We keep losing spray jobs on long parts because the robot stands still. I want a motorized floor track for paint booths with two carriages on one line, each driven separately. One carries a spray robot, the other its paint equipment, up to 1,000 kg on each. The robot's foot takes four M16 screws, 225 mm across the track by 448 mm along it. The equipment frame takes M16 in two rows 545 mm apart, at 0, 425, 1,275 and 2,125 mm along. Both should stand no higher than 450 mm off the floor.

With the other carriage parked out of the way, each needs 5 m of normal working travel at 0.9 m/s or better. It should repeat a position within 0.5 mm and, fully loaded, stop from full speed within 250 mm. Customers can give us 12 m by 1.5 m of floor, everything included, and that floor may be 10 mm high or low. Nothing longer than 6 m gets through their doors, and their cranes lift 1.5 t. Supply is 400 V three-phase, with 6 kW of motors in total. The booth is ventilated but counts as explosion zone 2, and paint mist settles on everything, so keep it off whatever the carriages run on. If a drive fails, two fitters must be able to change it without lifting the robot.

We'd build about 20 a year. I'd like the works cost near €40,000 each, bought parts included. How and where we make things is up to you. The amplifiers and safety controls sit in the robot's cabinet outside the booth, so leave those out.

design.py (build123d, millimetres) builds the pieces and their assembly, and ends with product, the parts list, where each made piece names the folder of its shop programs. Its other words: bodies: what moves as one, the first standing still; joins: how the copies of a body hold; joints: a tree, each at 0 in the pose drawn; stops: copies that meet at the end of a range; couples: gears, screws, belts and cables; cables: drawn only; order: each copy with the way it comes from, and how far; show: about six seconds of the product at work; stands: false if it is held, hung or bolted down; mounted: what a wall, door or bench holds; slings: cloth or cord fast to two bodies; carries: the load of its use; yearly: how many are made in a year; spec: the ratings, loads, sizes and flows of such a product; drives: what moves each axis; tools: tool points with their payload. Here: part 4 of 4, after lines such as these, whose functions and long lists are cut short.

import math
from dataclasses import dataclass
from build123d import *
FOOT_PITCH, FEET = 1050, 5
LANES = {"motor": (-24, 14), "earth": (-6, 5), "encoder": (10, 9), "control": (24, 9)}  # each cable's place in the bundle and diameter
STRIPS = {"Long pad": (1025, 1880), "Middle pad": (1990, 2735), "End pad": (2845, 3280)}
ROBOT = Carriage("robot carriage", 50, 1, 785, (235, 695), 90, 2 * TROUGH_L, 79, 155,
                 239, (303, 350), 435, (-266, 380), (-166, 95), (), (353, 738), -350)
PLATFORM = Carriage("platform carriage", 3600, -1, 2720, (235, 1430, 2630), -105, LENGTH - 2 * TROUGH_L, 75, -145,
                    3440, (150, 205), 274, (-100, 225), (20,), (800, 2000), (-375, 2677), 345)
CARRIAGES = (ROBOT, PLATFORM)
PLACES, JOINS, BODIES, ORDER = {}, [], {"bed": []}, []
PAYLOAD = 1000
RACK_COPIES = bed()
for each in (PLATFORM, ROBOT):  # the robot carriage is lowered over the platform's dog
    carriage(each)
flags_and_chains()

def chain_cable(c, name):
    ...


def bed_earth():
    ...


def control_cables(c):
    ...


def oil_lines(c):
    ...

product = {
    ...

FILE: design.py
    "carries": [{"on": [f"Robot pad-{k}" for k in (1, 2, 3, 4)], "newtons": 9.81 * PAYLOAD},
                {"on": [f"{name}-{k}" for name in STRIPS for k in (1, 2)], "newtons": 9.81 * PAYLOAD}],
    # Supply, from the robot's cabinet (amplifiers, safety relay and stop button) to the terminal box's six sockets; for each carriage:
    #   400 V three-phase, 6.5 A rated and 13 A peak, from its amplifier behind a 16 A breaker: motor, by the 14 mm cable (4 x 2.5 mm2 with earth, and the brake's pair)
    #   24 V, 0.8 A, from the amplifier's brake output: holding brake, by that pair
    #   5 V, 0.2 A, from the amplifier's feedback port: absolute encoder, by the first 9 mm cable, which also brings the winding's thermal protector back
    #   24 V, 2 A, fused at 4 A, from the cabinet's supply and inputs: sensor hub, by the second 9 mm cable; on from there by 5 mm leads to the sensors and the oil pump
    #   Earth, from the terminal box's earth terminals: a 6 mm2 wire to a lug on the bed, and one through each chain to a lug under its deck, on masked spots
    #   The motor and encoder cables are screened, and each cable has a compartment of its own in the chain.
    #   The amplifiers' peak is set to the reducers' 300 N m. With it, and 20 ms of delay, the loaded platform stops from full speed in 214 mm
    #   and the loaded robot carriage in 170. A limit sensor trips 250 before the end buffers and brakes its carriage; the approach sensor trips
    #   400 before the carriages touch and brakes both. While a sensor sees its dog, a carriage may run away from that buffer, or creep to it at 0.1 m/s.
    #   The track stands in zone 2 of a ventilated booth, and all that is bought is rated for it; the plugs are secured, and parted only when dead.
    #   The stop button, the booth doors and the booth's air-flow switch give a stop of category 1: the amplifiers brake both carriages at their peak,
    #   and after 0.5 s the safety relay's timed contacts open both torque-off channels of both, and the brakes fall in;
    #   without air flow the cabinet then also cuts the 24 V.
    "cables": [cable for c in CARRIAGES for cable in (*[chain_cable(c, name) for name in LANES], *control_cables(c), *oil_lines(c))] + [bed_earth()],
    "order": ORDER,
    "show": [{"move": {PLATFORM.name: 3300, ROBOT.name: 2400}, "seconds": 3.2},
             {"move": {ROBOT.name: 2880}, "seconds": 0.9},
             {"move": {PLATFORM.name: 1200, ROBOT.name: 600}, "seconds": 2.6}],
    "stands": False,
    "mounted": [f"Floor plate-{k + 1}" for k in range(4 * FEET)],  # by the site's own M20 anchors, two a plate
    "spec": {"grams": 3600000, "volts": 400, "watts": 6000},  # the mass is an estimate: 250 kg a metre of bed, and 1,100 kg of carriages and chains
}
